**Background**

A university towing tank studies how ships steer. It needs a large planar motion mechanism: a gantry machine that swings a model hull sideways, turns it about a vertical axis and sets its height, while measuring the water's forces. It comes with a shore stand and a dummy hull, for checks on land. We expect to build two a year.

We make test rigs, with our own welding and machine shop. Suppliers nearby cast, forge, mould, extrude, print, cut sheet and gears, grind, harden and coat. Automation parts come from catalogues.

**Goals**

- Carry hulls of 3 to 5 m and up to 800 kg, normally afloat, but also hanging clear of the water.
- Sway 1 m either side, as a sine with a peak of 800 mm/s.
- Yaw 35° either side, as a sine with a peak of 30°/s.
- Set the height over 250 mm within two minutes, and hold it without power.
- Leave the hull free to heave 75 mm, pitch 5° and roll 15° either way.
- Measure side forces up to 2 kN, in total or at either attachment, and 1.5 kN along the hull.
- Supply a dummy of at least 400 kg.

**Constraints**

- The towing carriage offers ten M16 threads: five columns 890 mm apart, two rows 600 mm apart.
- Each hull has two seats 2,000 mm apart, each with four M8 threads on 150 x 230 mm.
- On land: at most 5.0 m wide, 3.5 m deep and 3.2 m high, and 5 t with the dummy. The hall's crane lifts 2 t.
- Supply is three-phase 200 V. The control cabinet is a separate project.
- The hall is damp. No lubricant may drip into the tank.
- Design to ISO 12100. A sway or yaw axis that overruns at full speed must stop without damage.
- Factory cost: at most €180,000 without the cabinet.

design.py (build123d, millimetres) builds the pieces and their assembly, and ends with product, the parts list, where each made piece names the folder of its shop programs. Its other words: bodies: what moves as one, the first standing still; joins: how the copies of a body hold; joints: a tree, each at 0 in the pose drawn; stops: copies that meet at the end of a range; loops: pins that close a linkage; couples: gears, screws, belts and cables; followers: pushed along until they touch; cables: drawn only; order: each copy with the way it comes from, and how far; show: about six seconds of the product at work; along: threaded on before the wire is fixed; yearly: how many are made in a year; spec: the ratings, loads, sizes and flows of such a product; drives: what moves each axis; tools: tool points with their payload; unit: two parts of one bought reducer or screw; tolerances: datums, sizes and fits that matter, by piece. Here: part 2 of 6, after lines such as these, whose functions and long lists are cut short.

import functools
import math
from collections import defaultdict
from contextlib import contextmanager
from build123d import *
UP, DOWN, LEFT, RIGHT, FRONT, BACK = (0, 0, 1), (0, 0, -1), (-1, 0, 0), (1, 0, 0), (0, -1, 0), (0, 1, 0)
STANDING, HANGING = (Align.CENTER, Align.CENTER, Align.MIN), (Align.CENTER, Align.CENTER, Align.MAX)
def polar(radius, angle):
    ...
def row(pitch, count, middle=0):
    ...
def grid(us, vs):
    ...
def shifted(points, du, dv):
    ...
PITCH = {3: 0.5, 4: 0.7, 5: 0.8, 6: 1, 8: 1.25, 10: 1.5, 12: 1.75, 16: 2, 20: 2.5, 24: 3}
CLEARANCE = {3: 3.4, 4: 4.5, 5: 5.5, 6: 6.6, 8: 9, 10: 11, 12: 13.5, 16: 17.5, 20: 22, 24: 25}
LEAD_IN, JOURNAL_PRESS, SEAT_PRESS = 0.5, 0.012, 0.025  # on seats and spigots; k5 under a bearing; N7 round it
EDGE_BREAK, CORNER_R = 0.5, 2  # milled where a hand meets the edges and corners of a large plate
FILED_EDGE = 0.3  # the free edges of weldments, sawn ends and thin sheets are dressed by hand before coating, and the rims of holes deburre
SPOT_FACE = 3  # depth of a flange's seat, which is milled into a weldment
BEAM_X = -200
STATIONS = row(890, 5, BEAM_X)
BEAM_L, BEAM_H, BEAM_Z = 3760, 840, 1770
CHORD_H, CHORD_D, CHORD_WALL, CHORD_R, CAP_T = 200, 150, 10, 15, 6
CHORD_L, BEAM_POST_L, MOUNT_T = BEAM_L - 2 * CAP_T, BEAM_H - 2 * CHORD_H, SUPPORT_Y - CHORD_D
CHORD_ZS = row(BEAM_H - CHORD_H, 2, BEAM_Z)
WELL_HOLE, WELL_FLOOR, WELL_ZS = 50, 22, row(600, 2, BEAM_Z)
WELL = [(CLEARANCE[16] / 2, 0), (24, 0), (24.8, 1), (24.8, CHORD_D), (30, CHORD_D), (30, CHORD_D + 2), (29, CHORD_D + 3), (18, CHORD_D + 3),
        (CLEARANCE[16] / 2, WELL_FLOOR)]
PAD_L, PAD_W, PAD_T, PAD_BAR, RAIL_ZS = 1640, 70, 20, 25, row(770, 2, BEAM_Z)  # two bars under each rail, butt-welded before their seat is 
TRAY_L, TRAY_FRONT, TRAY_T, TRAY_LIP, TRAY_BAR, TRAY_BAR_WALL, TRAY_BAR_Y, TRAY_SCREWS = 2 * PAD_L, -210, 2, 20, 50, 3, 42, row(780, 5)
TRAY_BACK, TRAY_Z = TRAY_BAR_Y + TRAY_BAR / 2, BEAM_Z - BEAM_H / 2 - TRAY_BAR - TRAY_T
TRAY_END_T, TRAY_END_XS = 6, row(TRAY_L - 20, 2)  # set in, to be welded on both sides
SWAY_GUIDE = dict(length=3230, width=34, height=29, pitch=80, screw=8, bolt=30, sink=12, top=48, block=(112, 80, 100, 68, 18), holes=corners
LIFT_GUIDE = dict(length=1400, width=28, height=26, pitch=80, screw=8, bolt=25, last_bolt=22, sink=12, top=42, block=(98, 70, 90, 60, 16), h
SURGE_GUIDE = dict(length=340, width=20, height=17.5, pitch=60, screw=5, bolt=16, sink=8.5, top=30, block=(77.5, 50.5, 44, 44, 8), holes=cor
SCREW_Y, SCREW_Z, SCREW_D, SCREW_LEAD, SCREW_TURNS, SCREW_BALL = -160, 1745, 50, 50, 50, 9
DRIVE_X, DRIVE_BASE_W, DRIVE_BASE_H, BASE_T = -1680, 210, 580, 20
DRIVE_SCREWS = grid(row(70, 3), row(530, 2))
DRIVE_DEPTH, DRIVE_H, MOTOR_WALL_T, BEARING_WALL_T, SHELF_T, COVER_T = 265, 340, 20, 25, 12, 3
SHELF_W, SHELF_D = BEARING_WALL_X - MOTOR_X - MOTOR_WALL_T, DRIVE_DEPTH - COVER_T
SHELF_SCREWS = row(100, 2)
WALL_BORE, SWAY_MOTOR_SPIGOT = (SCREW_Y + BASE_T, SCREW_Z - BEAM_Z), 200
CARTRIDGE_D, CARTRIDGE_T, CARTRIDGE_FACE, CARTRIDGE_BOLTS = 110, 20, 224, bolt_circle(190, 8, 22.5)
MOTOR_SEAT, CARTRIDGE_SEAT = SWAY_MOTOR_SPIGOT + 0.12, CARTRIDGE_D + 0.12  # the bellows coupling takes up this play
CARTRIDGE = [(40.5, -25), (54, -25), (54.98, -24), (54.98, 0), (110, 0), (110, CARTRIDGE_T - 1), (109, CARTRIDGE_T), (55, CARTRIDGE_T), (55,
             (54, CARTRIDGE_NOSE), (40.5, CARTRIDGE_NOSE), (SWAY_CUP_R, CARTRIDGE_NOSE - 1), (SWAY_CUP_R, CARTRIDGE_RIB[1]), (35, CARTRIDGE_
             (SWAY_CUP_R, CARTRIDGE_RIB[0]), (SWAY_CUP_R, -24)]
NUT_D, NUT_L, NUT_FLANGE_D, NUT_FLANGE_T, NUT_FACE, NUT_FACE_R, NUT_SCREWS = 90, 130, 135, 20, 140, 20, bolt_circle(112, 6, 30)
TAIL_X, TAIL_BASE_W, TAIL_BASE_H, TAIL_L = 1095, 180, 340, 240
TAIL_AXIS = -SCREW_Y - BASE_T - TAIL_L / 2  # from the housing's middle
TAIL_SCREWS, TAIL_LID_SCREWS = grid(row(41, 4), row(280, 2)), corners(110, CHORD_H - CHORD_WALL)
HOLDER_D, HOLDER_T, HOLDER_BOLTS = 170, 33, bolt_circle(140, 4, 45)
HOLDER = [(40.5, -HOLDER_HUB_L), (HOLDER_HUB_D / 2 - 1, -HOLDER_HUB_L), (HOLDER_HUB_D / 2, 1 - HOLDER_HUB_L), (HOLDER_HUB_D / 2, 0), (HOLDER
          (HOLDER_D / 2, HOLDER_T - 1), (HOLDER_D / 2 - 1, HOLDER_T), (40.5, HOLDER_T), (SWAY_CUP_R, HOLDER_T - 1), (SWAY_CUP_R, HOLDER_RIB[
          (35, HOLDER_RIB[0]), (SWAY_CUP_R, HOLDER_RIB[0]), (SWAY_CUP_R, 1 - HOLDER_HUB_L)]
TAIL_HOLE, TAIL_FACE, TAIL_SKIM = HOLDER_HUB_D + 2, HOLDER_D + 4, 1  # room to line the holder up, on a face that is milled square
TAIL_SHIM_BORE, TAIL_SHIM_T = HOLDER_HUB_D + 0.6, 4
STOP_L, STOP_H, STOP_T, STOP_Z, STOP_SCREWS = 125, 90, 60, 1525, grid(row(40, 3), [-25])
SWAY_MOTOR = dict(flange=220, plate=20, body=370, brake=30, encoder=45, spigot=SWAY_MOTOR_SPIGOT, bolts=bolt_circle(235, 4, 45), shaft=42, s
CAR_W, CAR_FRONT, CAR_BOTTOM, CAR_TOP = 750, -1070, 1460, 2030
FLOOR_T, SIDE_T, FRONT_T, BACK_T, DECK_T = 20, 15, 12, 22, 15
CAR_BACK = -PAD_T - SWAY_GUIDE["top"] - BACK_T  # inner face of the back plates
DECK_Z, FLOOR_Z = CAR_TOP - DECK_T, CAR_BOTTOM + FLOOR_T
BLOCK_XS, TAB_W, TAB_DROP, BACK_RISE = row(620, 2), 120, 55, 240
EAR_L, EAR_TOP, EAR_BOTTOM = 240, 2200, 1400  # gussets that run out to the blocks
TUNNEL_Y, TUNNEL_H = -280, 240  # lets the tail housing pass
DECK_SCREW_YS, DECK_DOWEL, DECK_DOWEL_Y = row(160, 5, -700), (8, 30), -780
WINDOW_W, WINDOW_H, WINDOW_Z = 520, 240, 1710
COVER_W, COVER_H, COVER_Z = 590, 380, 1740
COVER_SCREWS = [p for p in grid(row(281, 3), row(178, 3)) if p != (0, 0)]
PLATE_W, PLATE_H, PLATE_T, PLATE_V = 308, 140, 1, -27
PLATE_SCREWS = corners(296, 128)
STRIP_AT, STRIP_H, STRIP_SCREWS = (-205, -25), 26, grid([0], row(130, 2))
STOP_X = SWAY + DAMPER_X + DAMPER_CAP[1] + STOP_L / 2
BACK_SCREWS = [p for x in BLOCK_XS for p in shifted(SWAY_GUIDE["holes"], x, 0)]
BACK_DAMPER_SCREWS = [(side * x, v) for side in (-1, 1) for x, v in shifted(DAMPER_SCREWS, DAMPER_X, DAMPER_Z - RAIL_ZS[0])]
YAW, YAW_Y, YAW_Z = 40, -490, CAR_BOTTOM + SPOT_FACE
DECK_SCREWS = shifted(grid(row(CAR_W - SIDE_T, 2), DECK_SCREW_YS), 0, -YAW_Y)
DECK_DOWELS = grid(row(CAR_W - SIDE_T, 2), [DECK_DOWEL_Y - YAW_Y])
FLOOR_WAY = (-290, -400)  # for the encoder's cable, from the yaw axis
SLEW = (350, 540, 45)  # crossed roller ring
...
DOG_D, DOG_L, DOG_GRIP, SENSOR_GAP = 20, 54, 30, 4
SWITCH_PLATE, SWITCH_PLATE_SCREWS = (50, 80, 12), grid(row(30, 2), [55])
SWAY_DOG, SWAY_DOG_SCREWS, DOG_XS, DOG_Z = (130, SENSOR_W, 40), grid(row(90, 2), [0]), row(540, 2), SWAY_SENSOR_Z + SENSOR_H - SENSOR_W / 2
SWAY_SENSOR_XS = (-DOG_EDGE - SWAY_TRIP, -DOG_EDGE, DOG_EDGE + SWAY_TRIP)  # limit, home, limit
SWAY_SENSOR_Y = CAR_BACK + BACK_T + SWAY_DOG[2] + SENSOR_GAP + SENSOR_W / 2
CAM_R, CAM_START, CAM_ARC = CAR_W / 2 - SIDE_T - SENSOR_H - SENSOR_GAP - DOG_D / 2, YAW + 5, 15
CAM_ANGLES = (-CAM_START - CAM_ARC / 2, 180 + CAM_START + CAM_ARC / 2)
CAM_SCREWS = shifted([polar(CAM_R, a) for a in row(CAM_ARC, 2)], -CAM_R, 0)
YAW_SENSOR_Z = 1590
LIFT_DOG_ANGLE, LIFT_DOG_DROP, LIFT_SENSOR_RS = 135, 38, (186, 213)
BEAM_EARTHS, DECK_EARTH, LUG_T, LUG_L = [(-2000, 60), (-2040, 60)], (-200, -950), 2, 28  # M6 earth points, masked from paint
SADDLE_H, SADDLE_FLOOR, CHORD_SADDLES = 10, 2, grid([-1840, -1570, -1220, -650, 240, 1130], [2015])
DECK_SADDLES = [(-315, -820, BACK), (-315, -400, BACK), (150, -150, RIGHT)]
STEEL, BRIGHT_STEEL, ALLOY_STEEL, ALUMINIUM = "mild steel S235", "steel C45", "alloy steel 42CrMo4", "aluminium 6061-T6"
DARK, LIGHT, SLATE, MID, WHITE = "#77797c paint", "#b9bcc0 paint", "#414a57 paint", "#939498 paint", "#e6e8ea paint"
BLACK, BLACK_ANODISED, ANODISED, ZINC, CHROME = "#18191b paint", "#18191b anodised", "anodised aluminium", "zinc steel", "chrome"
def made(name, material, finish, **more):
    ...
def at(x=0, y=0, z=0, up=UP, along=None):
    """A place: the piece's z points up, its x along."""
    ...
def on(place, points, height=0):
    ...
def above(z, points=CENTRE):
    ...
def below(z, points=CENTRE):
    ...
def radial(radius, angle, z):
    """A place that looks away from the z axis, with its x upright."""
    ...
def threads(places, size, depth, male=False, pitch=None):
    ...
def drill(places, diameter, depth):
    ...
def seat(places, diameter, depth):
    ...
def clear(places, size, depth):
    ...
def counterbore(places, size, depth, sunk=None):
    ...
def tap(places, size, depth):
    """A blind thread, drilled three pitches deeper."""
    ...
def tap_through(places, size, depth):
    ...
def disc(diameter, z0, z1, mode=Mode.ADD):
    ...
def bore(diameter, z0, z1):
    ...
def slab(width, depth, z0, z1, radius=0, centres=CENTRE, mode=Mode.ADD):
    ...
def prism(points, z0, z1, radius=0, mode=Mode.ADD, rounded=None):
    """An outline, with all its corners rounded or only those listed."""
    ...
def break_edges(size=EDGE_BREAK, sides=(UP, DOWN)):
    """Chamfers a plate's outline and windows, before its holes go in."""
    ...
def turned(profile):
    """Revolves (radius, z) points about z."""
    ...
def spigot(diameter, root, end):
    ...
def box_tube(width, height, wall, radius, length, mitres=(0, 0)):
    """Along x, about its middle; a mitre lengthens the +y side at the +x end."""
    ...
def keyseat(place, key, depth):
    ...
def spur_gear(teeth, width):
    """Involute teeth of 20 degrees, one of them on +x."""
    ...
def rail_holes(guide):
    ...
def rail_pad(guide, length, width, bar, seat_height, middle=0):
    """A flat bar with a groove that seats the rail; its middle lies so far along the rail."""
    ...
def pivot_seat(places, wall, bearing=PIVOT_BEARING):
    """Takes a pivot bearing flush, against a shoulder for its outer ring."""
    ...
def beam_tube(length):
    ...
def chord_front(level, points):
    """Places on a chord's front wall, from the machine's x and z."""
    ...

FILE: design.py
def chord(level):
    beam_tube(CHORD_L)
    drill(chord_front(level, grid(STATIONS, WELL_ZS)), WELL_HOLE, CHORD_D)
    tap_through(chord_front(level, shifted(DRIVE_SCREWS, DRIVE_X, BEAM_Z)), 10, CHORD_WALL)


@made("Lower chord", STEEL, LIGHT)
def make_lower_chord():
    with BuildPart() as lower:
        chord(0)
        tap_through(chord_front(0, [p for x in (-STOP_X, STOP_X) for p in shifted(STOP_SCREWS, x, STOP_Z)]), 10, CHORD_WALL)
        feet = [p for x in SWAY_SENSOR_XS for p in shifted(SWITCH_PLATE_SCREWS, x - BEAM_X, SWAY_SENSOR_Y - CHORD_D / 2)]
        tap_through(above(CHORD_H / 2, feet), 6, CHORD_WALL)
        tap_through(below(-CHORD_H / 2, shifted(grid(TRAY_SCREWS, [TRAY_BAR_Y]), -BEAM_X, -CHORD_D / 2)), 6, CHORD_WALL)
    return lower.part


@made("Upper chord", STEEL, LIGHT)
def make_upper_chord():
    with BuildPart() as upper:
        chord(1)
        tap_through(chord_front(1, shifted(FOOT_SCREWS, OUTRIGGER_XS[0], OUTRIGGER_Z)), 10, CHORD_WALL)
        tap_through(above(CHORD_H / 2, shifted(BEAM_EARTHS, -BEAM_X, -CHORD_D / 2)), 6, CHORD_WALL)
        tap_through([at(x - BEAM_X, CHORD_D / 2, z - CHORD_ZS[1], BACK) for x, z in CHORD_SADDLES], 5, CHORD_WALL)
    return upper.part


@made("Chord cap", STEEL, LIGHT)
def make_chord_cap():
    with BuildPart() as cap:
        slab(CHORD_D, CHORD_H, 0, CAP_T, CHORD_R)
    return cap.part


def post_front(points):
    """Places on a post's front wall, from its middle line and the machine's z."""
    return [at(z - BEAM_Z, -CHORD_D / 2, -x, FRONT) for x, z in points]


@made("Beam post", STEEL, LIGHT)
def make_beam_post():
    with BuildPart() as post:
        beam_tube(BEAM_POST_L)
    return post.part


@made("End post", STEEL, LIGHT)
def make_end_post():
    with BuildPart() as post:
        beam_tube(BEAM_POST_L)
        tap_through(post_front([(OUTRIGGER_XS[1] - STATIONS[-1] + u, OUTRIGGER_Z - v) for u, v in FOOT_SCREWS]), 10, CHORD_WALL)
    return post.part


@made("Tail post", STEEL, SLATE)
def make_tail_post():
    with BuildPart() as post:
        beam_tube(BEAM_POST_L)
        tap_through(post_front(shifted(TAIL_SCREWS, 0, SCREW_Z)), 10, CHORD_WALL)
    return post.part


@made("Bolt well", STEEL, LIGHT)
def make_bolt_well():
    with BuildPart() as well:
        turned(WELL)
    return well.part


@made("Rail pad", STEEL, "#bdb98a paint")
def make_rail_pad():
    """Seat of a size 35 profile rail: M8 at 80 pitch."""
    with BuildPart() as pad:
        rail_pad(SWAY_GUIDE, PAD_L, PAD_W, PAD_BAR, PAD_T, PAD_L / 2)
    return pad.part


@made("Sway stop", STEEL, BLACK)
def make_sway_stop():
    with BuildPart() as stop:
        slab(STOP_L, STOP_H, 0, STOP_T)
        counterbore(above(STOP_T, STOP_SCREWS), 10, STOP_T)
    return stop.part


@made("Tray floor", STEEL, LIGHT)
def make_tray_floor():
    """Its y is the machine's."""
    with BuildPart() as floor:
        slab(TRAY_L, TRAY_BACK - TRAY_FRONT, 0, TRAY_T, centres=[(0, (TRAY_BACK + TRAY_FRONT) / 2)])
        clear(above(TRAY_T, grid(TRAY_SCREWS, [TRAY_BAR_Y])), 6, TRAY_T)
    return floor.part


@made("Tray bar", STEEL, LIGHT)
def make_tray_bar():
    """The tray's back wall, which also holds it."""
    with BuildPart() as bar:
        box_tube(TRAY_BAR, TRAY_BAR, TRAY_BAR_WALL, 2 * TRAY_BAR_WALL, TRAY_L)
        clear(above(TRAY_BAR / 2, grid(TRAY_SCREWS, [0])), 6, TRAY_BAR)
    return bar.part


@made("Tray lip", STEEL, LIGHT)
def make_tray_lip():
    with BuildPart() as lip:
        slab(TRAY_L, TRAY_T, 0, TRAY_LIP)
    return lip.part


@made("Tray end", STEEL, LIGHT)
def make_tray_end():
    with BuildPart() as end:
        slab(TRAY_END_T, TRAY_BACK - TRAY_BAR - TRAY_FRONT - TRAY_T, 0, TRAY_LIP)
    return end.part


@made("Switch plate", STEEL, ZINC)
def make_switch_plate():
    """Holds a sway switch out to its dog, which must clear the tail's base."""
    width, depth, thick = SWITCH_PLATE
    with BuildPart() as plate:
        slab(width, depth, 0, thick, 4, [(0, (depth - SENSOR_W) / 2)])
        tap_through(above(thick, SENSOR_SCREWS), 5, thick)
        clear(above(thick, SWITCH_PLATE_SCREWS), 6, thick)
    return plate.part


# ---------------------------------------------------------------- sway drive

@made("Drive base", STEEL, LIGHT)
def make_drive_base():
    with BuildPart() as base:
        slab(DRIVE_BASE_W, DRIVE_BASE_H, 0, BASE_T, 5)
        break_edges(FILED_EDGE)
        clear(above(BASE_T, DRIVE_SCREWS), 10, BASE_T)
    return base.part


@made("Motor wall", STEEL, LIGHT)
def make_motor_wall():
    """Takes a 220 servo flange: spigot 200, four M12 on a 235 circle."""
    with BuildPart() as wall:
        slab(DRIVE_DEPTH, DRIVE_H, 0, MOTOR_WALL_T, centres=[(-DRIVE_DEPTH / 2, 0)])
        break_edges(FILED_EDGE)
        seat(below(0, [WALL_BORE]), MOTOR_SEAT, MOTOR_WALL_T)
        tap_through(above(MOTOR_WALL_T, shifted(SWAY_MOTOR["bolts"], *WALL_BORE)), 12, MOTOR_WALL_T)
    return wall.part


@made("Bearing wall", STEEL, LIGHT)
def make_bearing_wall():
    root, nose = 240, 195
    with BuildPart() as wall:
        prism([(0, -root), (0, root), (-DRIVE_DEPTH, nose), (-DRIVE_DEPTH, -nose)], 0, BEARING_WALL_T)
        break_edges(FILED_EDGE)
        drill(above(BEARING_WALL_T, [WALL_BORE]), CARTRIDGE_FACE, SPOT_FACE)
        seat(above(BEARING_WALL_T - SPOT_FACE, [WALL_BORE]), CARTRIDGE_SEAT, BEARING_WALL_T)
        tap_through(above(BEARING_WALL_T, shifted(CARTRIDGE_BOLTS, *WALL_BORE)), 12, BEARING_WALL_T)
    return wall.part


@made("Drive shelf", STEEL, LIGHT)
def make_drive_shelf():
    with BuildPart() as shelf:
        slab(SHELF_W, SHELF_D, 0, SHELF_T)
        tap([at(x, -SHELF_D / 2, SHELF_T / 2, FRONT) for x in SHELF_SCREWS], 5, 10)
    return shelf.part


@made("Coupling cover", STEEL, LIGHT)
def make_coupling_cover():
    with BuildPart() as cover:
        slab(SHELF_W - 2, DRIVE_H, 0, COVER_T, 3)
        break_edges(FILED_EDGE, [UP])
        clear(above(COVER_T, grid(SHELF_SCREWS, row(DRIVE_H - SHELF_T, 2))), 5, COVER_T)
    return cover.part


@made("Bearing cartridge", BRIGHT_STEEL, ZINC)
def make_bearing_cartridge():
    with BuildPart() as cartridge:
        turned(CARTRIDGE)
        clear(above(CARTRIDGE_T, CARTRIDGE_BOLTS), 12, CARTRIDGE_T)
    return cartridge.part


@made("Tail base", STEEL, SLATE)
def make_tail_base():
    with BuildPart() as base:
        slab(TAIL_BASE_W, TAIL_BASE_H, 0, BASE_T, 5)
        break_edges(FILED_EDGE)
        counterbore(above(BASE_T, TAIL_SCREWS), 10, BASE_T)
    return base.part


@made("Tail housing", STEEL, SLATE)
def make_tail_housing():
    wall = at(TAIL_AXIS, -CHORD_D / 2, 0, FRONT)
    with BuildPart() as housing:
        beam_tube(TAIL_L)
        drill([wall], TAIL_FACE, TAIL_SKIM)
        drill([wall], TAIL_HOLE, CHORD_WALL)
        tap_through(on(wall, HOLDER_BOLTS), 10, CHORD_WALL)
        tap(on(at(TAIL_L / 2, 0, 0, RIGHT), TAIL_LID_SCREWS), 5, 10)
    return housing.part


@made("Tail lid", STEEL, SLATE)
def make_tail_lid():
    with BuildPart() as lid:
        slab(CHORD_D, CHORD_H, 0, COVER_T, CHORD_R)
        clear(above(COVER_T, TAIL_LID_SCREWS), 5, COVER_T)
    return lid.part


@made("Tail bearing holder", BRIGHT_STEEL, ZINC)
def make_tail_bearing_holder():
    with BuildPart() as holder:
        turned(HOLDER)
        clear(above(HOLDER_T, HOLDER_BOLTS), 10, HOLDER_T)
    return holder.part


@made("Tail shim", STEEL, ZINC)
def make_tail_shim():
    """Made as thick as the gap found at a trial fit, 1 to 7: it takes up what the weldments stray along the screw."""
    with BuildPart() as shim:
        disc(HOLDER_D, 0, TAIL_SHIM_T)
        bore(TAIL_SHIM_BORE, 0, TAIL_SHIM_T)
        clear(above(TAIL_SHIM_T, HOLDER_BOLTS), 10, TAIL_SHIM_T)
    return shim.part


# ---------------------------------------------------------------- carriage

@made("Carriage floor", STEEL, LIGHT)
def make_carriage_floor():
    """About the yaw axis."""
    front, encoder = CAR_FRONT + FRONT_T, polar(CENTRES, ENCODER_ANGLE)
    with BuildPart() as floor:
        slab(CAR_W - 2 * SIDE_T, CAR_BACK - front, 0, FLOOR_T, centres=[(0, (CAR_BACK + front) / 2 - YAW_Y)])
        bore(HOUSING_D + 4, 0, SPOT_FACE)
        bore(HOUSING_PILOT, 0, FLOOR_T)
        drill(above(FLOOR_T, [(0, -CENTRES)]), STEP_PILOT, FLOOR_T)
        tap_through(above(FLOOR_T, HOUSING_BOLTS), 12, FLOOR_T)
        clear(above(FLOOR_T, shifted(STEP_BOLTS, 0, -CENTRES)), 12, FLOOR_T)
        drill(above(FLOOR_T, [encoder]), 22, FLOOR_T)
        counterbore(above(FLOOR_T, shifted(ENCODER_MOUNT_SCREWS, *encoder)), 6, FLOOR_T)
        drill(above(FLOOR_T, [FLOOR_WAY]), CABLE_WAY_D, FLOOR_T)
    return floor.part


def carriage_side():
    """Its x is the machine's y; its y is measured from the ball screw."""
    front = CAR_FRONT + FRONT_T
    outline = [(front, CAR_BOTTOM), (CAR_BACK - EAR_L / 2, CAR_BOTTOM), (CAR_BACK - SIDE_T, EAR_BOTTOM), (CAR_BACK, EAR_BOTTOM), (CAR_BACK, EAR_TOP),
               (CAR_BACK - SIDE_T, EAR_TOP), (CAR_BACK - EAR_L, DECK_Z), (front, DECK_Z)]
    prism(shifted(outline, 0, -SCREW_Z), 0, SIDE_T)
    break_edges(FILED_EDGE)
    tap([at(y, DECK_Z - SCREW_Z, SIDE_T / 2, BACK) for y in DECK_SCREW_YS], 6, 14)
    drill([at(DECK_DOWEL_Y, DECK_Z - SCREW_Z, SIDE_T / 2, BACK)], DECK_DOWEL[0], DECK_DOWEL[1] - DECK_T + 3)
    tap_through(above(SIDE_T, shifted(SENSOR_SCREWS, YAW_Y, YAW_SENSOR_Z - SCREW_Z)), 5, SIDE_T)


@made("Carriage left side", STEEL, LIGHT)
def make_carriage_left_side():
    with BuildPart() as side:
        carriage_side()
        drill(above(SIDE_T, [(SCREW_Y, 0)]), NUT_D + 1, SIDE_T)
        slab(2 * NUT_FACE, NUT_FACE, 0, SPOT_FACE, NUT_FACE_R, [(SCREW_Y + NUT_FACE / 2, 0)], Mode.SUBTRACT)
        tap_through(above(SIDE_T, shifted(NUT_SCREWS, SCREW_Y, 0)), 10, SIDE_T)
    return side.part


@made("Carriage right side", STEEL, LIGHT)
def make_carriage_right_side():
    with BuildPart() as side:
        carriage_side()
        slab(-2 * TUNNEL_Y, TUNNEL_H, 0, SIDE_T, 20, mode=Mode.SUBTRACT)
    return side.part


@made("Carriage front", STEEL, LIGHT)
def make_carriage_front():
    """About the cover's middle."""
    with BuildPart() as front:
        slab(CAR_W, DECK_Z - CAR_BOTTOM, 0, FRONT_T, centres=[(0, (DECK_Z + CAR_BOTTOM) / 2 - COVER_Z)])
        slab(WINDOW_W, WINDOW_H, 0, FRONT_T, 20, [(0, WINDOW_Z - COVER_Z)], Mode.SUBTRACT)
        break_edges(sides=[UP])
        tap_through(above(FRONT_T, COVER_SCREWS + TOW_HOLES), 5, FRONT_T)
    return front.part


@made("Carriage back", STEEL, LIGHT)
def make_carriage_back():
    """About its rail's middle line."""
    edge, tab, shoulder = CAR_W / 2, CAR_W / 2 - TAB_W, CAR_BOTTOM - RAIL_ZS[0]
    with BuildPart() as back:
        prism([(-edge, -TAB_DROP), (-tab, -TAB_DROP), (-tab, shoulder), (tab, shoulder), (tab, -TAB_DROP), (edge, -TAB_DROP), (edge, BACK_RISE), (-edge, BACK_RISE)], 0, BACK_T, 12)
        clear(above(BACK_T, BACK_SCREWS), 10, BACK_T)
        tap_through(above(BACK_T, [p for x in DOG_XS for p in shifted(SWAY_DOG_SCREWS, x, DOG_Z - RAIL_ZS[0])]), 6, BACK_T)
        tap(below(0, BACK_DAMPER_SCREWS), 8, 14)
        drill(below(0, BACK_DAMPER_SCREWS), 8 - PITCH[8], BACK_T)
    return back.part


@made("Sway dog", STEEL, ZINC)
def make_sway_dog():
    with BuildPart() as dog:
        Box(*SWAY_DOG, align=STANDING)
        counterbore(above(SWAY_DOG[2], SWAY_DOG_SCREWS), 6, SWAY_DOG[2])
    return dog.part


@made("Deck", STEEL, LIGHT)
def make_deck():
    """About the yaw axis."""
    edge, notch, step = CAR_W / 2, CAR_W / 2 - SIDE_T - 10, CAR_BACK - EAR_L - 2
    half = [(edge, CAR_FRONT), (edge, step), (notch, step), (notch, CAR_BACK - 1)]
    with BuildPart() as deck:
        prism(shifted(half + [(-x, y) for x, y in reversed(half)], 0, -YAW_Y), 0, DECK_T)
        break_edges()
        bore(DECK_HOLE, 0, DECK_T)
        drill(above(DECK_T, [(0, -CENTRES)]), REDUCER_SEAT, DECK_T)
        drill(above(DECK_T, DECK_DOWELS), DECK_DOWEL[0], DECK_T)
        drill(above(DECK_T, shifted([DECK_WAY], 0, -YAW_Y)), CABLE_WAY_D, DECK_T)
        clear(above(DECK_T, DECK_SCREWS), 6, DECK_T)
        for size, points in ((10, shifted(REDUCER_SCREWS, 0, -CENTRES)), (8, NECK_SCREWS + shifted(HOOD_SCREWS, HOOD_X, HOOD_Y - YAW_Y)),
                             (6, shifted([DECK_EARTH], 0, -YAW_Y)), (5, shifted(DUCT_SCREWS, DUCT_X, DUCT_Y - YAW_Y) + [(x, y - YAW_Y) for x, y, _ in DECK_SADDLES])):
            tap_through(above(DECK_T, points), size, DECK_T)
        tap(above(DECK_T, shifted(BOARD_HOLES, BOARD_AT[0], BOARD_AT[1] - YAW_Y)), 3, 8)
    return deck.part


@made("Front cover", STEEL, LIGHT)
def make_front_cover():
    with BuildPart() as cover:
        slab(COVER_W, COVER_H, 0, COVER_T, 10)
        break_edges(sides=[UP])
        clear(above(COVER_T, COVER_SCREWS + TOW_HOLES + shifted(STRIP_SCREWS, *STRIP_AT)), 5, COVER_T)
        tap_through(above(COVER_T, shifted(PLATE_SCREWS, 0, PLATE_V)), 3, COVER_T)
    return cover.part


@made("Name plate", "stainless steel 304", "stainless steel")
def make_name_plate():
    with BuildPart() as plate:
        slab(PLATE_W, PLATE_H, 0, PLATE_T, 2)
        break_edges(FILED_EDGE, [UP])
        clear(above(PLATE_T, PLATE_SCREWS), 3, PLATE_T)
    return plate.part

# ---------------------------------------------------------------- yaw

@made("Yaw housing", STEEL, BLACK)
def make_yaw_housing():
    with BuildPart() as housing:
        disc(HOUSING_D, -HOUSING_T, 0)
        break_edges(sides=[DOWN])
        spigot(HOUSING_PILOT - PILOT_PLAY, 0, HOUSING_PILOT_H)
        seat(above(HOUSING_PILOT_H), SLEW[1] + PILOT_PLAY, HOUSING_PILOT_H)
        bore(HOUSING_BORE, -HOUSING_T, 0)
        clear(above(0, HOUSING_BOLTS), 12, HOUSING_T)
        tap_through(above(0, SLEW_OUTER_BOLTS), 12, HOUSING_T)
    return housing.part


DRUM_PLUGS = [radial(RIB_REACH, 360 * k / RIBS, -DRUM_PLUG_DROP) for k in range(RIBS)]  # screws that close the ribs' threads for lifting eyes


@made("Guide drum", STEEL, BLACK)
def make_guide_drum():
    with BuildPart() as drum:
        with BuildSketch(Plane.XY.offset(-DRUM_H)) as ribbed:
            Circle(DRUM_D / 2)
            with PolarLocations(RIB_REACH - RIB_W, RIBS):
                Rectangle(2 * RIB_W, RIB_W)
            fillet(ribbed.vertices(), 11)
        extrude(amount=DRUM_H - DRUM_HUB_H)
        disc(HUB_D, -DRUM_HUB_H, 0)
        spigot(SLEW[0] - PILOT_PLAY, 0, SPIGOT_H)
        bore(PASSAGE, -DRUM_H, SPIGOT_H)
        tap(above(0, SLEW_INNER_BOLTS), 12, 24)
        drill(above(0, SLEW_INNER_BOLTS), 12 - PITCH[12], DRUM_H)
        clear(above(0, DRUM_HOLES), 12, DRUM_H)
        tap(below(-DRUM_H, DRUM_SCREWS), 12, 24)
        drill(below(-DRUM_H, DRUM_DOWELS), HUB_DOWEL[0], HUB_DOWEL[1] - GUIDE_PLATE_T + 3)
        tap_through(DRUM_PLUGS, 8, RIB_REACH - DRUM_HOLES[0][0])
    return drum.part


def bracket_plate(hole):
    """A ring that carries four guide brackets."""
    disc(GUIDE_PLATE_D, 0, GUIDE_PLATE_T)
    break_edges()
    bore(hole, 0, GUIDE_PLATE_T)
    tap_through([Rot(0, 0, a) * p for a in RAIL_ANGLES for p in above(GUIDE_PLATE_T, shifted(BRACKET_SCREWS, BRACKET_R, 0))], 10, GUIDE_PLATE_T)


@made("Guide plate", STEEL, BLACK)
def make_guide_plate():
    with BuildPart() as plate:
        bracket_plate(PASSAGE)
        clear(above(GUIDE_PLATE_T, DRUM_SCREWS), 12, GUIDE_PLATE_T)
        drill(above(GUIDE_PLATE_T, DRUM_DOWELS), HUB_DOWEL[0], GUIDE_PLATE_T)
        tap_through([Rot(0, 0, a) * p for a in GAUGE_ANGLES for p in above(GUIDE_PLATE_T, shifted(GAUGE_SCREWS, GAUGE_R, 0))], 6, GUIDE_PLATE_T)
    return plate.part


@made("Yaw wheel", ALLOY_STEEL, "blackened steel")
def make_yaw_wheel(blank=False):
    foot = -WHEEL_HUB_H - SPIGOT_H
    with BuildPart() as wheel:
        disc(MODULE * (WHEEL_TEETH + 2), 0, WHEEL_W) if blank else spur_gear(WHEEL_TEETH, WHEEL_W)
        disc(HUB_D, -WHEEL_HUB_H, 0)
        spigot(SLEW[0] - PILOT_PLAY, -WHEEL_HUB_H, foot)
        bore(PASSAGE, foot, WHEEL_W)
        bore(SLEW[0], WHEEL_W - RECESS_H, WHEEL_W)
        counterbore(above(WHEEL_W, SLEW_INNER_BOLTS), 12, WHEEL_W + WHEEL_HUB_H)
        tap(above(WHEEL_W, BARREL_FOOT_SCREWS), 12, 20)
        tap([Rot(0, 0, a) * p for a in CAM_ANGLES for p in above(WHEEL_W, shifted(CAM_SCREWS, CAM_R, 0))], 6, 12)
        clear(above(WHEEL_W, WHEEL_HOLES), 8, WHEEL_W)
    return wheel.part


@made("Yaw cam", STEEL, ZINC)
def make_yaw_cam():
    with BuildPart() as cam:
        with BuildSketch():
            with BuildLine(mode=Mode.PRIVATE):
                track = CenterArc((-CAM_R, 0), CAM_R, -CAM_ARC / 2, CAM_ARC)
            SlotArc(track, DOG_D)
        extrude(amount=DOG_L)
        counterbore(above(DOG_L, CAM_SCREWS), 6, DOG_L, DOG_L - DOG_GRIP)
    return cam.part


@made("Yaw pinion", ALLOY_STEEL, "ground steel")
def make_yaw_pinion():
    with BuildPart() as pinion:
        spur_gear(PINION_TEETH, PINION_W)
        turned([(0, PINION_W), *PINION_HUB, (0, PINION_L)])
        bore(PINION_BORE, 0, PINION_L)
        slab(KEYWAY_TO, KEYWAY_W, 0, PINION_L, KEYWAY_R, [(KEYWAY_TO / 2, 0)], Mode.SUBTRACT)
    return pinion.part


@made("Pinion shaft", BRIGHT_STEEL, "bright steel")
def make_pinion_shaft():
    with BuildPart() as shaft:
        turned(PINION_SHAFT)
        keyseat(radial(PINION_BORE / 2, 0, SHAFT_SEAT + PINION_L / 2), PINION_KEY, KEY_SEAT)
    return shaft.part


@made("Pinion spacer", BRIGHT_STEEL, "bright steel")
def make_pinion_spacer():
    with BuildPart() as spacer:
        turned(PINION_SPACER)
    return spacer.part


@made("Pinion bearing plate", ALUMINIUM, ANODISED)
def make_pinion_bearing_plate():
    with BuildPart() as plate:
        slab(STEP_W, STEP_D, 0, STEP_T, 10)
        spigot(STEP_PILOT - 0.02, 0, -SPIGOT_H)
        seat(above(STEP_T), *PINION_BEARING[1:])
        bore(PINION_BEARING[1] - 8, -SPIGOT_H, STEP_T)
        tap_through(above(STEP_T, STEP_BOLTS), 12, STEP_T)
    return plate.part


@made("Barrel", STEEL, BLACK)
def make_barrel():
    with BuildPart() as barrel:
        disc(BARREL_D, 0, BARREL_L)
        bore(BARREL_D - 2 * BARREL_WALL, 0, BARREL_L)
    return barrel.part


@made("Barrel foot", STEEL, BLACK)
def make_barrel_foot():
    with BuildPart() as foot:
        disc(BARREL_FOOT_D, 0, BARREL_FLANGE_T)
        spigot(SLEW[0] - PILOT_PLAY, 0, -SPIGOT_H)
        bore(PASSAGE, -SPIGOT_H, BARREL_FLANGE_T)
        clear(above(BARREL_FLANGE_T, BARREL_FOOT_SCREWS), 12, BARREL_FLANGE_T)
    return foot.part


@made("Barrel head", STEEL, BLACK)
def make_barrel_head():
    """Stands between the barrel's collar and the tower's base, with a spigot in each."""
    with BuildPart() as head:
        disc(BARREL_HEAD_D, 0, BARREL_HEAD_H)
        spigot(SLEW[0] - PILOT_PLAY, 0, -SPIGOT_H)
        spigot(SLEW[0] - PILOT_PLAY, BARREL_HEAD_H, BARREL_HEAD_H + SPIGOT_H)
        bore(PASSAGE, -SPIGOT_H, BARREL_HEAD_H + SPIGOT_H)
        clear(above(BARREL_HEAD_H, BARREL_HEAD_SCREWS), 10, BARREL_HEAD_H)
    return head.part


@made("Barrel collar", STEEL, BLACK)
def make_barrel_collar():
    with BuildPart() as collar:
        disc(COLLAR_D, -COLLAR_FOOT, 0)
        spigot(NECK_JOURNAL, 0, COLLAR_SEAT)
        bore(PASSAGE, -COLLAR_FOOT, COLLAR_SEAT)
        bore(SLEW[0], COLLAR_SEAT - RECESS_H, COLLAR_SEAT)
        tap(above(COLLAR_SEAT, BARREL_HEAD_SCREWS), 10, 18)
        drill(above(COLLAR_SEAT, BARREL_HEAD_SCREWS), 10 - PITCH[10], COLLAR_SEAT + COLLAR_FOOT)
    return collar.part


@made("Neck bearing housing", STEEL, BLACK)
def make_neck_bearing_housing():
    with BuildPart() as housing:
        disc(NECK_D, 0, NECK_T)
        break_edges(sides=[UP])
        spigot(DECK_HOLE - PILOT_PLAY, 0, -SPIGOT_H)
        seat(below(-SPIGOT_H), NECK_SEAT, SPIGOT_H + COLLAR_SEAT + NECK_FLOAT)
        bore(NECK_LIP, 0, NECK_T)
        clear(above(NECK_T, NECK_SCREWS), 8, NECK_T)
    return housing.part


@made("Encoder mount", ALUMINIUM, ANODISED)
def make_encoder_mount():
    with BuildPart() as mount:
        turned(ENCODER_MOUNT)
        tap(above(ENCODER_MOUNT_H, ENCODER_MOUNT_SCREWS), 6, 15)
        counterbore(above(ENCODER_MOUNT_H, ENCODER_SCREWS), 5, ENCODER_MOUNT_H)
    return mount.part


@made("Encoder gear", "acetal (POM)", "white plastic")
def make_encoder_gear():
    with BuildPart() as gear:
        spur_gear(PINION_TEETH, ENCODER_GEAR_W)
        disc(GEAR_HUB_D, 0, ENCODER_GEAR_W + GEAR_HUB_H)
        bore(ENCODER_SHAFT, 0, ENCODER_GEAR_W + GEAR_HUB_H)
        tap_through([radial(GEAR_HUB_D / 2, 0, ENCODER_GEAR_W + GEAR_HUB_H / 2)], 5, GEAR_HUB_D / 2)
    return gear.part


# ---------------------------------------------------------------- tower and column

def lift_sensor(level, z):
    """The lower switch stands on the tower's base, the upper one hangs from its top plate."""
    return at(*polar(LIFT_SENSOR_RS[level], LIFT_DOG_ANGLE), z, (UP, DOWN)[level], (*polar(1, LIFT_DOG_ANGLE + (-90, 90)[level]), 0))


@made("Tower base", STEEL, BLACK)
def make_tower_base():
    with BuildPart() as base:
        bracket_plate(SLEW[0])
        clear(above(GUIDE_PLATE_T, POSTS), 12, GUIDE_PLATE_T)
        clear(above(GUIDE_PLATE_T, BARREL_HEAD_SCREWS), 10, GUIDE_PLATE_T)
        tap(on(lift_sensor(0, GUIDE_PLATE_T), SENSOR_SCREWS), 5, 12)
    return base.part


@made("Guide bracket", ALUMINIUM, BLACK_ANODISED)
def make_guide_bracket():
    """x runs out from the block's face, y up from the foot's seat."""
    half, heel = BRACKET_W / 2, (BRACKET_WALL, BRACKET_FOOT)
    with BuildPart() as bracket:
        prism([(0, 0), (BRACKET_REACH, 0), (BRACKET_REACH, BRACKET_FOOT), heel, (BRACKET_WALL, BRACKET_H), (0, BRACKET_H)], -half, half, 8.5, rounded=[heel])
        fillet(bracket.edges().filter_by(Axis.X).group_by(Axis.Y)[-1], BRACKET_CORNER)
        prism([(0, 0), (BRACKET_REACH, 0), (BRACKET_REACH, BRACKET_FOOT), (2 * BRACKET_WALL, BRACKET_H), (0, BRACKET_H)], -BRACKET_RIB / 2, BRACKET_RIB / 2)
        clear(on(at(BRACKET_WALL, BRACKET_BLOCK, 0, RIGHT), LIFT_GUIDE["holes"]), 10, BRACKET_WALL)
        clear([at(u, BRACKET_FOOT, v, BACK) for u, v in BRACKET_SCREWS], 10, BRACKET_FOOT)
    return bracket.part


@made("Gauge block", ALUMINIUM, ANODISED)
def make_gauge_block():
    """Hangs beside the column. Its threads take the dial gauge for setting the heading."""
    with BuildPart() as block:
        slab(GAUGE_T, GAUGE_W, -GAUGE_H, 0)
        counterbore(below(-GAUGE_H, GAUGE_SCREWS), 6, GAUGE_H, GAUGE_H - GAUGE_GRIP)
        tap_through(on(at(GAUGE_T / 2, 0, 0, RIGHT), GAUGE_TAPS), 8, GAUGE_T)
    return block.part


@made("Tower post", BRIGHT_STEEL, CHROME)
def make_tower_post():
    with BuildPart() as post:
        turned(POST)
        tap(above(POST_L) + below(0), 12, 26)
    return post.part


@made("Top plate", ALUMINIUM, BLACK_ANODISED)
def make_top_plate():
    with BuildPart() as plate:
        disc(TOP_D, 0, TOP_T)
        break_edges()
        bore(LIFT_D + 4, 0, TOP_T)
        drill(above(TOP_T, [CABLE_WAY, LIFT_WAY]), CABLE_WAY_D, TOP_T)
        tap_through(above(TOP_T, [LOOM_POST]), 6, TOP_T)
        clear(above(TOP_T, POSTS), 12, TOP_T)
        tap_through(above(TOP_T, THRUST_SCREWS), 10, TOP_T)
        tap(on(lift_sensor(1, 0), SENSOR_SCREWS), 5, 12)
    return plate.part


@made("Thrust housing", ALUMINIUM, BLACK_ANODISED)
def make_thrust_housing():
    with BuildPart() as housing:
        turned(THRUST_HOUSING)
        clear(above(THRUST_T, THRUST_SCREWS), 10, THRUST_T)
        tap(above(THRUST_H, GEARHEAD_SCREWS), 8, 18)
    return housing.part


@made("Gearhead riser", ALUMINIUM, BLACK_ANODISED)
def make_gearhead_riser():
    with BuildPart() as riser:
        turned(RISER)
        clear(above(RISER_H, GEARHEAD_SCREWS), 8, RISER_H)
    return riser.part


@made("Column", "structural steel S355", "#d4d6d8 paint")
def make_column():
    """Four flats seat size 30 profile rails: M8 at 80 pitch."""
    middle, through = COLUMN_L - LIFT_GUIDE["length"] / 2, COLUMN_WALL + 1
    with BuildPart() as column:
        disc(COLUMN_D, 0, COLUMN_L)
        bore(COLUMN_D - 2 * COLUMN_WALL, 0, COLUMN_L)
        with Locations(*[radial(COLUMN_FLAT, a, FLAT_START + COLUMN_L / 2) for a in RAIL_ANGLES]):
            Box(COLUMN_L, COLUMN_D / 2, COLUMN_WALL, align=STANDING, mode=Mode.SUBTRACT)
        tap_through([radial(COLUMN_FLAT, a, middle + u) for a in RAIL_ANGLES for u in rail_holes(LIFT_GUIDE)], 8, through)
        clear([radial(COLUMN_D / 2, a, COLUMN_L - CAP_SCREW_DROP) for a in CAP_SCREW_ANGLES], 10, through)
        tap_through([radial(COLUMN_D / 2, LIFT_DOG_ANGLE, COLUMN_L - LIFT_DOG_DROP)], 6, through)
    return column.part


@made("Column flange", STEEL, "#d4d6d8 paint")
def make_column_flange():
    with BuildPart() as flange:
        disc(HUB_FLANGE_D, 0, HUB_FLANGE_T)
        bore(HUB_BORE, 0, HUB_FLANGE_T)
        clear(above(HUB_FLANGE_T, HUB_BOLTS), 12, HUB_FLANGE_T)
        drill(above(HUB_FLANGE_T, HUB_DOWELS), HUB_DOWEL[0], HUB_FLANGE_T)
    return flange.part


@made("Column cap", BRIGHT_STEEL, ZINC)
def make_column_cap():
    with BuildPart() as cap:
        turned(COLUMN_CAP)
        tap([radial(PLUG_R, a, -CAP_SCREW_DROP) for a in CAP_SCREW_ANGLES], 10, 16)
        tap_through(above(CAP_RIM, LIFT_NUT_SCREWS), 8, CAP_RIM + CAP_WEB)
        drill(above(CAP_RIM, [CABLE_WAY]), CABLE_WAY_D, CAP_RIM + CAP_PLUG)
    return cap.part


@made("Lift stop", STEEL, ZINC)
def make_lift_stop():
    with BuildPart() as stop:
        disc(LIFT_STOP_D, 0, LIFT_STOP_T)
        clear(above(LIFT_STOP_T), 12, LIFT_STOP_T)
    return stop.part


@made("Switch dog", STEEL, ZINC)
def make_switch_dog():
    with BuildPart() as dog:
        disc(DOG_D, 0, DOG_L)
        counterbore(above(DOG_L), 6, DOG_L, DOG_L - DOG_GRIP)
    return dog.part


# ---------------------------------------------------------------- head beam

def head_under(points):
    """Places under the head beam at bow and stern, from x and the distance along the hull."""
    return [at(end * y, x, -HEAD_H / 2, DOWN) for end in (1, -1) for x, y in points]


@made("Head beam", STEEL, LIGHT)
def make_head_beam():
    with BuildPart() as beam:
        box_tube(HEAD_W, HEAD_H, HEAD_WALL, HEAD_R, HEAD_L - 2 * CAP_T)
        drill(above(HEAD_H / 2), HEAD_WAY, HEAD_WALL)
        slab(HAND_HOLE, HAND_HOLE, -HEAD_H / 2, 0, 20, mode=Mode.SUBTRACT)
        tap_through(below(-HEAD_H / 2, [(y, x) for x, y in HATCH_SCREWS]), 5, HEAD_WALL)
        tap_through(above(HEAD_H / 2, [(LEVEL_Y + y, x) for x, y in LEVEL_SCREWS]), 5, HEAD_WALL)
        clear(above(HEAD_H / 2, [(y, -x) for x, y in HUB_BOLTS]), 12, HEAD_WALL)  # the pad's taps run out here
        clear(above(HEAD_H / 2, HEAD_DRAINS), 8, HEAD_H)
        tap_through(head_under(grid(SURGE_XS, [SURGE_Y + u for u in rail_holes(SURGE_GUIDE)])), 5, HEAD_WALL)
        tap_through(head_under(shifted(LOCK_SCREWS, 0, SURGE_Y)), 6, HEAD_WALL)
        clear([at(EYE_Y, -HEAD_W / 2, EYE_Z, FRONT), at(-EYE_Y, HEAD_W / 2, EYE_Z, BACK)], 10, HEAD_WALL)
    return beam.part


@made("Head cap", STEEL, LIGHT)
def make_head_cap():
    with BuildPart() as cap:
        slab(HEAD_W, HEAD_H, 0, CAP_T, 6)
        for side in (-1, 1):
            prism([(-100, side * HEAD_H / 2), (100, side * HEAD_H / 2), (88, side * (HEAD_H / 2 - 5)), (-88, side * (HEAD_H / 2 - 5))], 0, CAP_T, mode=Mode.SUBTRACT)
        break_edges(FILED_EDGE)
    return cap.part


@made("Head pad", STEEL, LIGHT)
def make_head_pad():
    with BuildPart() as pad:
        disc(HUB_FLANGE_D, 0, HEAD_PAD_T)
        bore(HUB_BORE, 0, HEAD_PAD_T)
        tap_through(above(HEAD_PAD_T, HUB_BOLTS), 12, HEAD_PAD_T)
        drill(above(HEAD_PAD_T, HUB_DOWELS), HUB_DOWEL[0], HEAD_PAD_T)
    return pad.part


@made("Surge pad", STEEL, LIGHT)
def make_surge_pad():
    """Seat of a size 20 profile rail: M5 at 60 pitch."""
    with BuildPart() as pad:
        rail_pad(SURGE_GUIDE, SURGE_PAD_L, SURGE_PAD_W, SURGE_PAD_BAR, SURGE_PAD_T)
    return pad.part


def lead_socket(end, lead):
    """Its place under the hatch."""
    return Rot(0, 0, 180 * (end == "stern")) * at(*LEAD_SOCKETS[lead], 0, DOWN)


@made("Head hatch", ALUMINIUM, ANODISED)
def make_head_hatch():
    with BuildPart() as hatch:
        slab(HATCH_W, HATCH_W, 0, HATCH_T, 15)
        clear(above(HATCH_T, HATCH_SCREWS), 5, HATCH_T)
        tap_through([lead_socket(end, lead) for end, leads in END_LEADS.items() for lead in leads], 16, HATCH_T)  # M16x1.5
    return hatch.part


def surge_key(length):
    """Hangs from the head beam into the slot of a slide plate."""
    slab(LOCK_W, length, 0, LOCK_H)
    counterbore(above(LOCK_H, LOCK_SCREWS), 6, LOCK_H)


@made("Surge lock", ALUMINIUM, ANODISED)
def make_surge_lock():
    with BuildPart() as lock:
        surge_key(SLOT_L - 0.1)
    return lock.part


@made("Surge stop", ALUMINIUM, ANODISED)
def make_surge_stop():
    with BuildPart() as stop:
        surge_key(SLOT_L - 2 * SURGE)
    return stop.part


# ---------------------------------------------------------------- measuring linkage

@made("Slide plate", ALUMINIUM, ANODISED)
def make_slide_plate():
    """Its y is measured from the yaw axis."""
    with BuildPart() as plate:
        slab(SLIDE_W, SLIDE_L, 0, SLIDE_T, centres=[(0, SLIDE_Y)])
        slab(LOCK_W + 22, SLOT_L, 0, SLIDE_T, 10.5, [(0, SURGE_Y)], Mode.SUBTRACT)
        break_edges()
        counterbore(below(0, SLIDE_BLOCK_SCREWS), 5, SLIDE_T)
        clear(above(SLIDE_T, SLIDE_FRAME_SCREWS), 8, SLIDE_T)
        tap_through(above(SLIDE_T, shifted(GRIP_SCREWS, 0, GRIP_Y)), 6, SLIDE_T)
        tap([at(side[0] * SLIDE_W / 2, SLIDE_Y + u, SLIDE_T / 2, side) for side in (LEFT, RIGHT) for u in EDGE_SCREWS], 6, 15)
    return plate.part


@made("Slide edge", ALUMINIUM, ANODISED)
def make_slide_edge():
    with BuildPart() as edge:
        slab(SLIDE_L, EDGE_H, 0, EDGE_T, centres=[(0, (EDGE_H - SLIDE_T) / 2)])
        clear(above(EDGE_T, grid(EDGE_SCREWS, [0])), 6, EDGE_T)
    return edge.part


@made("Slide grip", ALUMINIUM, ANODISED)
def make_slide_grip():
    with BuildPart() as grip:
        Box(*GRIP_SIZE, align=STANDING)
        counterbore(above(GRIP_SIZE[2], GRIP_SCREWS), 6, GRIP_SIZE[2])
    return grip.part


@made("Right cheek", ALUMINIUM, ANODISED)
def make_right_cheek():
    """About the lever's pivot; its outer face is on top."""
    def local(points):
        return shifted(points, -PIVOT_Y, -LEVER_Z)

    with BuildPart() as cheek:
        prism(local(CHEEK), 0, CHEEK_T, 20, rounded=local(CHEEK[2:3]))
        fillet([cheek.edges().sort_by_distance((x, y, CHEEK_T / 2))[0] for x, y in local(CHEEK[:2] + CHEEK[3:])], CORNER_R)
        prism(local(CHEEK_WINDOW), 0, CHEEK_T, 15, Mode.SUBTRACT)
        break_edges()
        pivot_seat(above(CHEEK_T, [(0, 0), (0, LINK_Z - LEVER_Z)]), CHEEK_T, HEAVE_BEARING)
        drill(above(CHEEK_T, local(STOP_PINS)), STOP_PIN[0], CHEEK_T)
        counterbore(above(CHEEK_T, local(WEB_SCREWS)), 6, CHEEK_T)
        tap([at(y - PIVOT_Y, SLIDE_Z - LEVER_Z, CHEEK_T / 2, BACK) for y in CHEEK_SCREW_YS], 8, 18)
        counterbore(above(CHEEK_T, local(shifted(TIE_SCREWS, TIE_Y, TIE_Z))), 8, CHEEK_T)
        tap(above(CHEEK_T, HEAVE_SENSOR_SCREWS), 4, 10)
        tap_through(above(CHEEK_T, local([HEAVE_SWITCH])), 12, CHEEK_T)  # M12x1
    return cheek.part


@made("Left cheek", ALUMINIUM, ANODISED)
def make_left_cheek():
    with BuildPart() as cheek:
        add(make_right_cheek())
        mirror(about=Plane.YZ, mode=Mode.REPLACE)
    return cheek.part


@made("Window web", ALUMINIUM, ANODISED)
def make_window_web():
    with BuildPart() as web:
        slab(2 * CHEEK_X, WEB_H, 0, WEB_T, centres=[(0, -WEB_H / 2)])
        slab(*WEB_WINDOW, 0, WEB_T, 10.5, WEB_WINDOWS, Mode.SUBTRACT)
        tap([at(side[0] * CHEEK_X, -drop, WEB_T / 2, side) for side in (LEFT, RIGHT) for drop in WEB_SCREW_DROPS], 6, 15)
    return web.part


TIE_SADDLE = at(0, TIE_W / 2, 0, BACK, DOWN)


@made("Cheek tie", ALUMINIUM, ANODISED)
def make_cheek_tie():
    with BuildPart() as tie:
        Box(2 * CHEEK_X, TIE_W, TIE_T)
        tap([place for side in (LEFT, RIGHT) for place in on(at(side[0] * CHEEK_X, up=side), TIE_SCREWS)], 8, 22)
        tap([TIE_SADDLE], 5, 10)
    return tie.part


@made("Slide gusset", ALUMINIUM, ANODISED)
def make_slide_gusset():
    with BuildPart() as gusset:
        prism([(0, 0), (-GUSSET_L, 0), (-GUSSET_L, -50), (-15, -GUSSET_H), (0, -GUSSET_H)], 0, GUSSET_T)
        tap([at(-u, 0, GUSSET_T / 2, BACK) for u in GUSSET_SCREWS], 8, 18)
    return gusset.part


def swing_bar(tail):
    """From its pivot in the cheeks to the bearing at its nose; its outer face is on top."""
    with BuildSketch() as outline:
        with Locations(((tail - LEVER_L) / 2, 0)):
            SlotCenterToCenter(LEVER_L + tail, BAR_H)
    extrude(outline.sketch, BAR_T)
    pivot_seat(above(BAR_T, [(-LEVER_L, 0)]), BAR_T, HEAVE_BEARING)
    bore(HEAVE_BEARING[0], 0, BAR_T)
    counterbore(above(BAR_T, [(x + u, 0) for x in RUNGS for u in RUNG_SCREWS]), 10, BAR_T)


@made("Lever bar", ALUMINIUM, ANODISED)
def make_lever_bar():
    with BuildPart() as bar:
        swing_bar(TAIL_ARM - BAR_H / 2)
        counterbore(above(BAR_T, [(WEIGHT_ARM + u, 0) for u in WEIGHT_SCREWS]), 8, BAR_T)
    return bar.part


@made("Link bar", ALUMINIUM, ANODISED)
def make_link_bar():
    with BuildPart() as bar:
        swing_bar(0)
    return bar.part

def shaft_profile(journal, end, collar=None):
    """About its middle; a collar lies between the bars."""
    half = [(0, end), (journal / 2 - LEAD_IN, end), (journal / 2, end - LEAD_IN), *([(journal / 2, BAR_X), (collar / 2, BAR_X)] if collar else [])]
    return [(r, -z) for r, z in half] + half[::-1]


def heave_shaft(end, collar=None):
    with BuildPart() as shaft:
        turned(shaft_profile(HEAVE_JOURNAL, end, collar))
        tap(above(end) + below(-end), 8, 18)
    return shaft.part


@made("Nose shaft", "stainless steel 304", "stainless steel")
def make_nose_shaft():
    return heave_shaft(NOSE_SHAFT_END)


@made("Heave axle", "stainless steel 304", "stainless steel")
def make_heave_axle():
    return heave_shaft(AXLE_END, AXLE_D)


@made("Heave sleeve", "stainless steel 304", "stainless steel")
def make_heave_sleeve():
    """One of each pair is faced to the measured gap, which leaves its bearings without end play."""
    with BuildPart() as sleeve:
        turned(HEAVE_SLEEVE)
    return sleeve.part


@made("End washer", "stainless steel 304", "stainless steel")
def make_end_washer():
    with BuildPart() as washer:
        turned(END_WASHER)
        clear(above(END_WASHER_T), 8, END_WASHER_T)
    return washer.part


@made("Pivot sleeve", "stainless steel 304", "stainless steel")
def make_pivot_sleeve():
    with BuildPart() as sleeve:
        turned(PIVOT_SLEEVE)
    return sleeve.part


@made("Rung", ALUMINIUM, ANODISED)
def make_rung():
    with BuildPart() as rung:
        Box(2 * BAR_X, RUNG_W, RUNG_T)
        tap([at(side[0] * BAR_X, u, 0, side) for side in (LEFT, RIGHT) for u in RUNG_SCREWS], 10, 24)
    return rung.part


@made("Counterweight", STEEL, ZINC)
def make_counterweight():
    with BuildPart() as weight:
        Box(2 * BAR_X, WEIGHT_W, WEIGHT_H)
        chamfer(weight.edges(), FILED_EDGE)
        tap([at(side[0] * BAR_X, u, WEIGHT_DROP, side) for side in (LEFT, RIGHT) for u in WEIGHT_SCREWS], 8, 18)
    return weight.part


@made("Nose block", ALUMINIUM, ANODISED)
def make_nose_block():
    with BuildPart() as block:
        slab(NOSE_W, NOSE_D, 0, NOSE_H, CORNER_R)
        slab(72, NOSE_D - 24, NOSE_H - 56, NOSE_H, 12, grid(row(96, 2), [0]), Mode.SUBTRACT)
        break_edges()
        drill([at(NOSE_W / 2, 0, z - NOSE_Z, RIGHT) for z in (LEVER_Z, LINK_Z)], HEAVE_BEARING[0], NOSE_W)
        with BuildSketch(Plane(at(0, -NOSE_D / 2, NOSE_H / 2, FRONT))):
            RectangleRounded(*NOSE_PANEL[:2], NOSE_PANEL_R)
        extrude(amount=-NOSE_PANEL[2], mode=Mode.SUBTRACT)
        chamfer(block.faces().sort_by(Axis.Y)[0].inner_wires()[0].edges(), EDGE_BREAK)
        tap(below(0, CELL_TOP_SCREWS), 8, 20)
    return block.part


@made("Gimbal fork", ALUMINIUM, ANODISED)
def make_gimbal_fork():
    """About the gimbal's centre."""
    gap, roof = FORK_W / 2 - FORK_LEG, FORK_RISE - FORK_BRIDGE
    with BuildPart() as fork:
        with BuildSketch(Plane.XZ) as arch:
            Polygon((-FORK_W / 2, -FORK_DROP), (-gap, -FORK_DROP), (-gap, roof), (gap, roof), (gap, -FORK_DROP), (FORK_W / 2, -FORK_DROP),
                    (FORK_W / 2, FORK_RISE), (-FORK_W / 2, FORK_RISE), align=None)
            fillet(arch.vertices().group_by(Axis.Y)[1], 14)
        extrude(amount=FORK_D / 2, both=True)
        pivot_seat([at(side[0] * FORK_W / 2, 0, 0, side) for side in (LEFT, RIGHT)], FORK_LEG)
        tap(above(FORK_RISE, CELL_FOOT_SCREWS), 8, 21)
        tap(on(at(FORK_W / 2, 0, 0, RIGHT), ANGLE_SENSOR_SCREWS), 4, 10)
    return fork.part


@made("Gimbal cross", ALUMINIUM, ANODISED)
def make_gimbal_cross():
    with BuildPart() as cross:
        slab(CROSS[0], CROSS[1], -CROSS[2] / 2, CROSS[2] / 2, 5)
        ends = [at(side[0] * CROSS[0] / 2, side[1] * CROSS[1] / 2, 0, side) for side in (LEFT, RIGHT, FRONT, BACK)]
        seat(ends, PIVOT_BEARING[0], SHOULDER_SEAT)
        tap(ends, 10, SHOULDER_SEAT + PIVOT_THREAD)
        drill([at(x, CROSS[1] / 2, z, BACK) for x, z in ROLL_LOCKS], 7, CROSS[1])
    return cross.part


@made("Roll ear", ALUMINIUM, ANODISED)
def make_roll_ear():
    """About the roll axis; its outer face is on top."""
    with BuildPart() as ear:
        prism([(-72, -EAR_DROP), (72, -EAR_DROP), (72, 10), (34, 50), (-34, 50), (-72, 10)], 0, EAR_T)
        pivot_seat(above(EAR_T), EAR_T)
        tap([at(x, -EAR_DROP, EAR_T / 2, FRONT) for x in EAR_SCREWS], 8, 18)
        tap(above(EAR_T, ANGLE_SENSOR_SCREWS), 4, 10)
        tap_through(above(EAR_T, ROLL_LOCKS), 10, EAR_T)
    return ear.part


@made("Model plate", ALUMINIUM, ANODISED)
def make_model_plate():
    """Screwed to the hull's floor through four slots for M8."""
    width, length, thick = MODEL_PLATE
    with BuildPart() as plate:
        slab(width, length, 0, thick, 10)
        with BuildSketch():
            with Locations(*MODEL_SCREWS):
                SlotOverall(25, CLEARANCE[8], rotation=90)
        extrude(amount=thick, mode=Mode.SUBTRACT)
        counterbore(below(0, EAR_HOLES), 8, thick)
    return plate.part


# ---------------------------------------------------------------- dummy hull

@made("Keel", STEEL, MID)
def make_keel():
    """A channel along x, its back on z = 0 and its legs up."""
    with BuildPart() as keel:
        slab(KEEL_L, KEEL_W, 0, KEEL_H)
        slab(KEEL_L, KEEL_W - 2 * KEEL_WALL, KEEL_WALL, KEEL_H, mode=Mode.SUBTRACT)  # parallel flanges
        chamfer(keel.edges().filter_by(Plane.YZ), FILED_EDGE)
        tap_through(below(0, [(end * GIMBAL_Y + v, u) for end in (1, -1) for u, v in MODEL_SCREWS]), 8, KEEL_WALL)
        tap_through(below(0, [(end * STACK_Y + v, u) for end in (1, -1) for u, v in INNER_BOLTS]), 10, KEEL_WALL)
    return keel.part


@made("Stack base", STEEL, MID, threads=threads(above(STACK_BASE_T, STUDS + CASTORS), 12, STACK_BASE_T))
def make_stack_base():
    with BuildPart() as base:
        slab(STACK_W, STACK_D, 0, STACK_BASE_T, 3)
        break_edges()
        tap_through(above(STACK_BASE_T, STUDS + CASTORS), 12, STACK_BASE_T)
        drill(above(STACK_BASE_T, INNER_BOLTS), 32, STACK_BASE_T)  # lets a socket reach the inner weights' bolts
    return base.part


def weight_plate(width, holes, size):
    slab(width, STACK_D, 0, SLAB_T, 3)
    chamfer(edges().filter_by(Plane.XY).group_by(Axis.Z)[-1], SLAB_BEVEL)
    clear(above(SLAB_T, holes), size, SLAB_T)


@made("Top weight", STEEL, MID)
def make_top_weight():
    with BuildPart() as weight:
        weight_plate(STACK_W, STUDS, 12)
    return weight.part


@made("Side weight", STEEL, MID)
def make_side_weight():
    with BuildPart() as weight:
        weight_plate(SIDE_SLAB_W, grid([0], STUD_YS), 12)
    return weight.part


@made("Inner weight", STEEL, MID)
def make_inner_weight():
    with BuildPart() as weight:
        weight_plate(INNER_SLAB_W, INNER_BOLTS, 10)
    return weight.part


# ---------------------------------------------------------------- festoon and cable ways

@made("Outrigger", STEEL, LIGHT)
def make_outrigger():
    with BuildPart() as arm:
        box_tube(OUTRIGGER_W, OUTRIGGER_H, OUTRIGGER_WALL, OUTRIGGER_R, OUTRIGGER_L)
        tap_through(above(OUTRIGGER_H / 2, [(POWER_BOX_Y + v - OUTRIGGER_Y, u) for u, v in POWER_BOX_FEET]), 5, OUTRIGGER_WALL)
        tap_through(below(-OUTRIGGER_H / 2, shifted(SIGNAL_BOX_FEET, SIGNAL_BOX_Y - OUTRIGGER_Y, 0)), 5, OUTRIGGER_WALL)
    return arm.part


@made("Outrigger foot", STEEL, LIGHT)
def make_outrigger_foot():
    with BuildPart() as foot:
        slab(FOOT_W, FOOT_H, 0, FOOT_T, 5, [(0, (FOOT_H - OUTRIGGER_H) / 2 - 12)])
        clear(above(FOOT_T, FOOT_SCREWS), 10, FOOT_T)
    return foot.part


@made("Track tongue", STEEL, LIGHT)
def make_track_tongue():
    with BuildPart() as tongue:
        slab(TONGUE_W, TONGUE_L, 0, TONGUE_T, 5, [(0, (TONGUE_L - TRACK_W) / 2)])
        clear(above(TONGUE_T), 10, TONGUE_T)
    return tongue.part


@made("Tow pin", ALUMINIUM, ANODISED)
def make_tow_pin():
    with BuildPart() as pin:
        turned(TOW_PIN)
        clear(above(TOW_FLANGE_T, TOW_SCREWS), 5, TOW_FLANGE_T)
    return pin.part
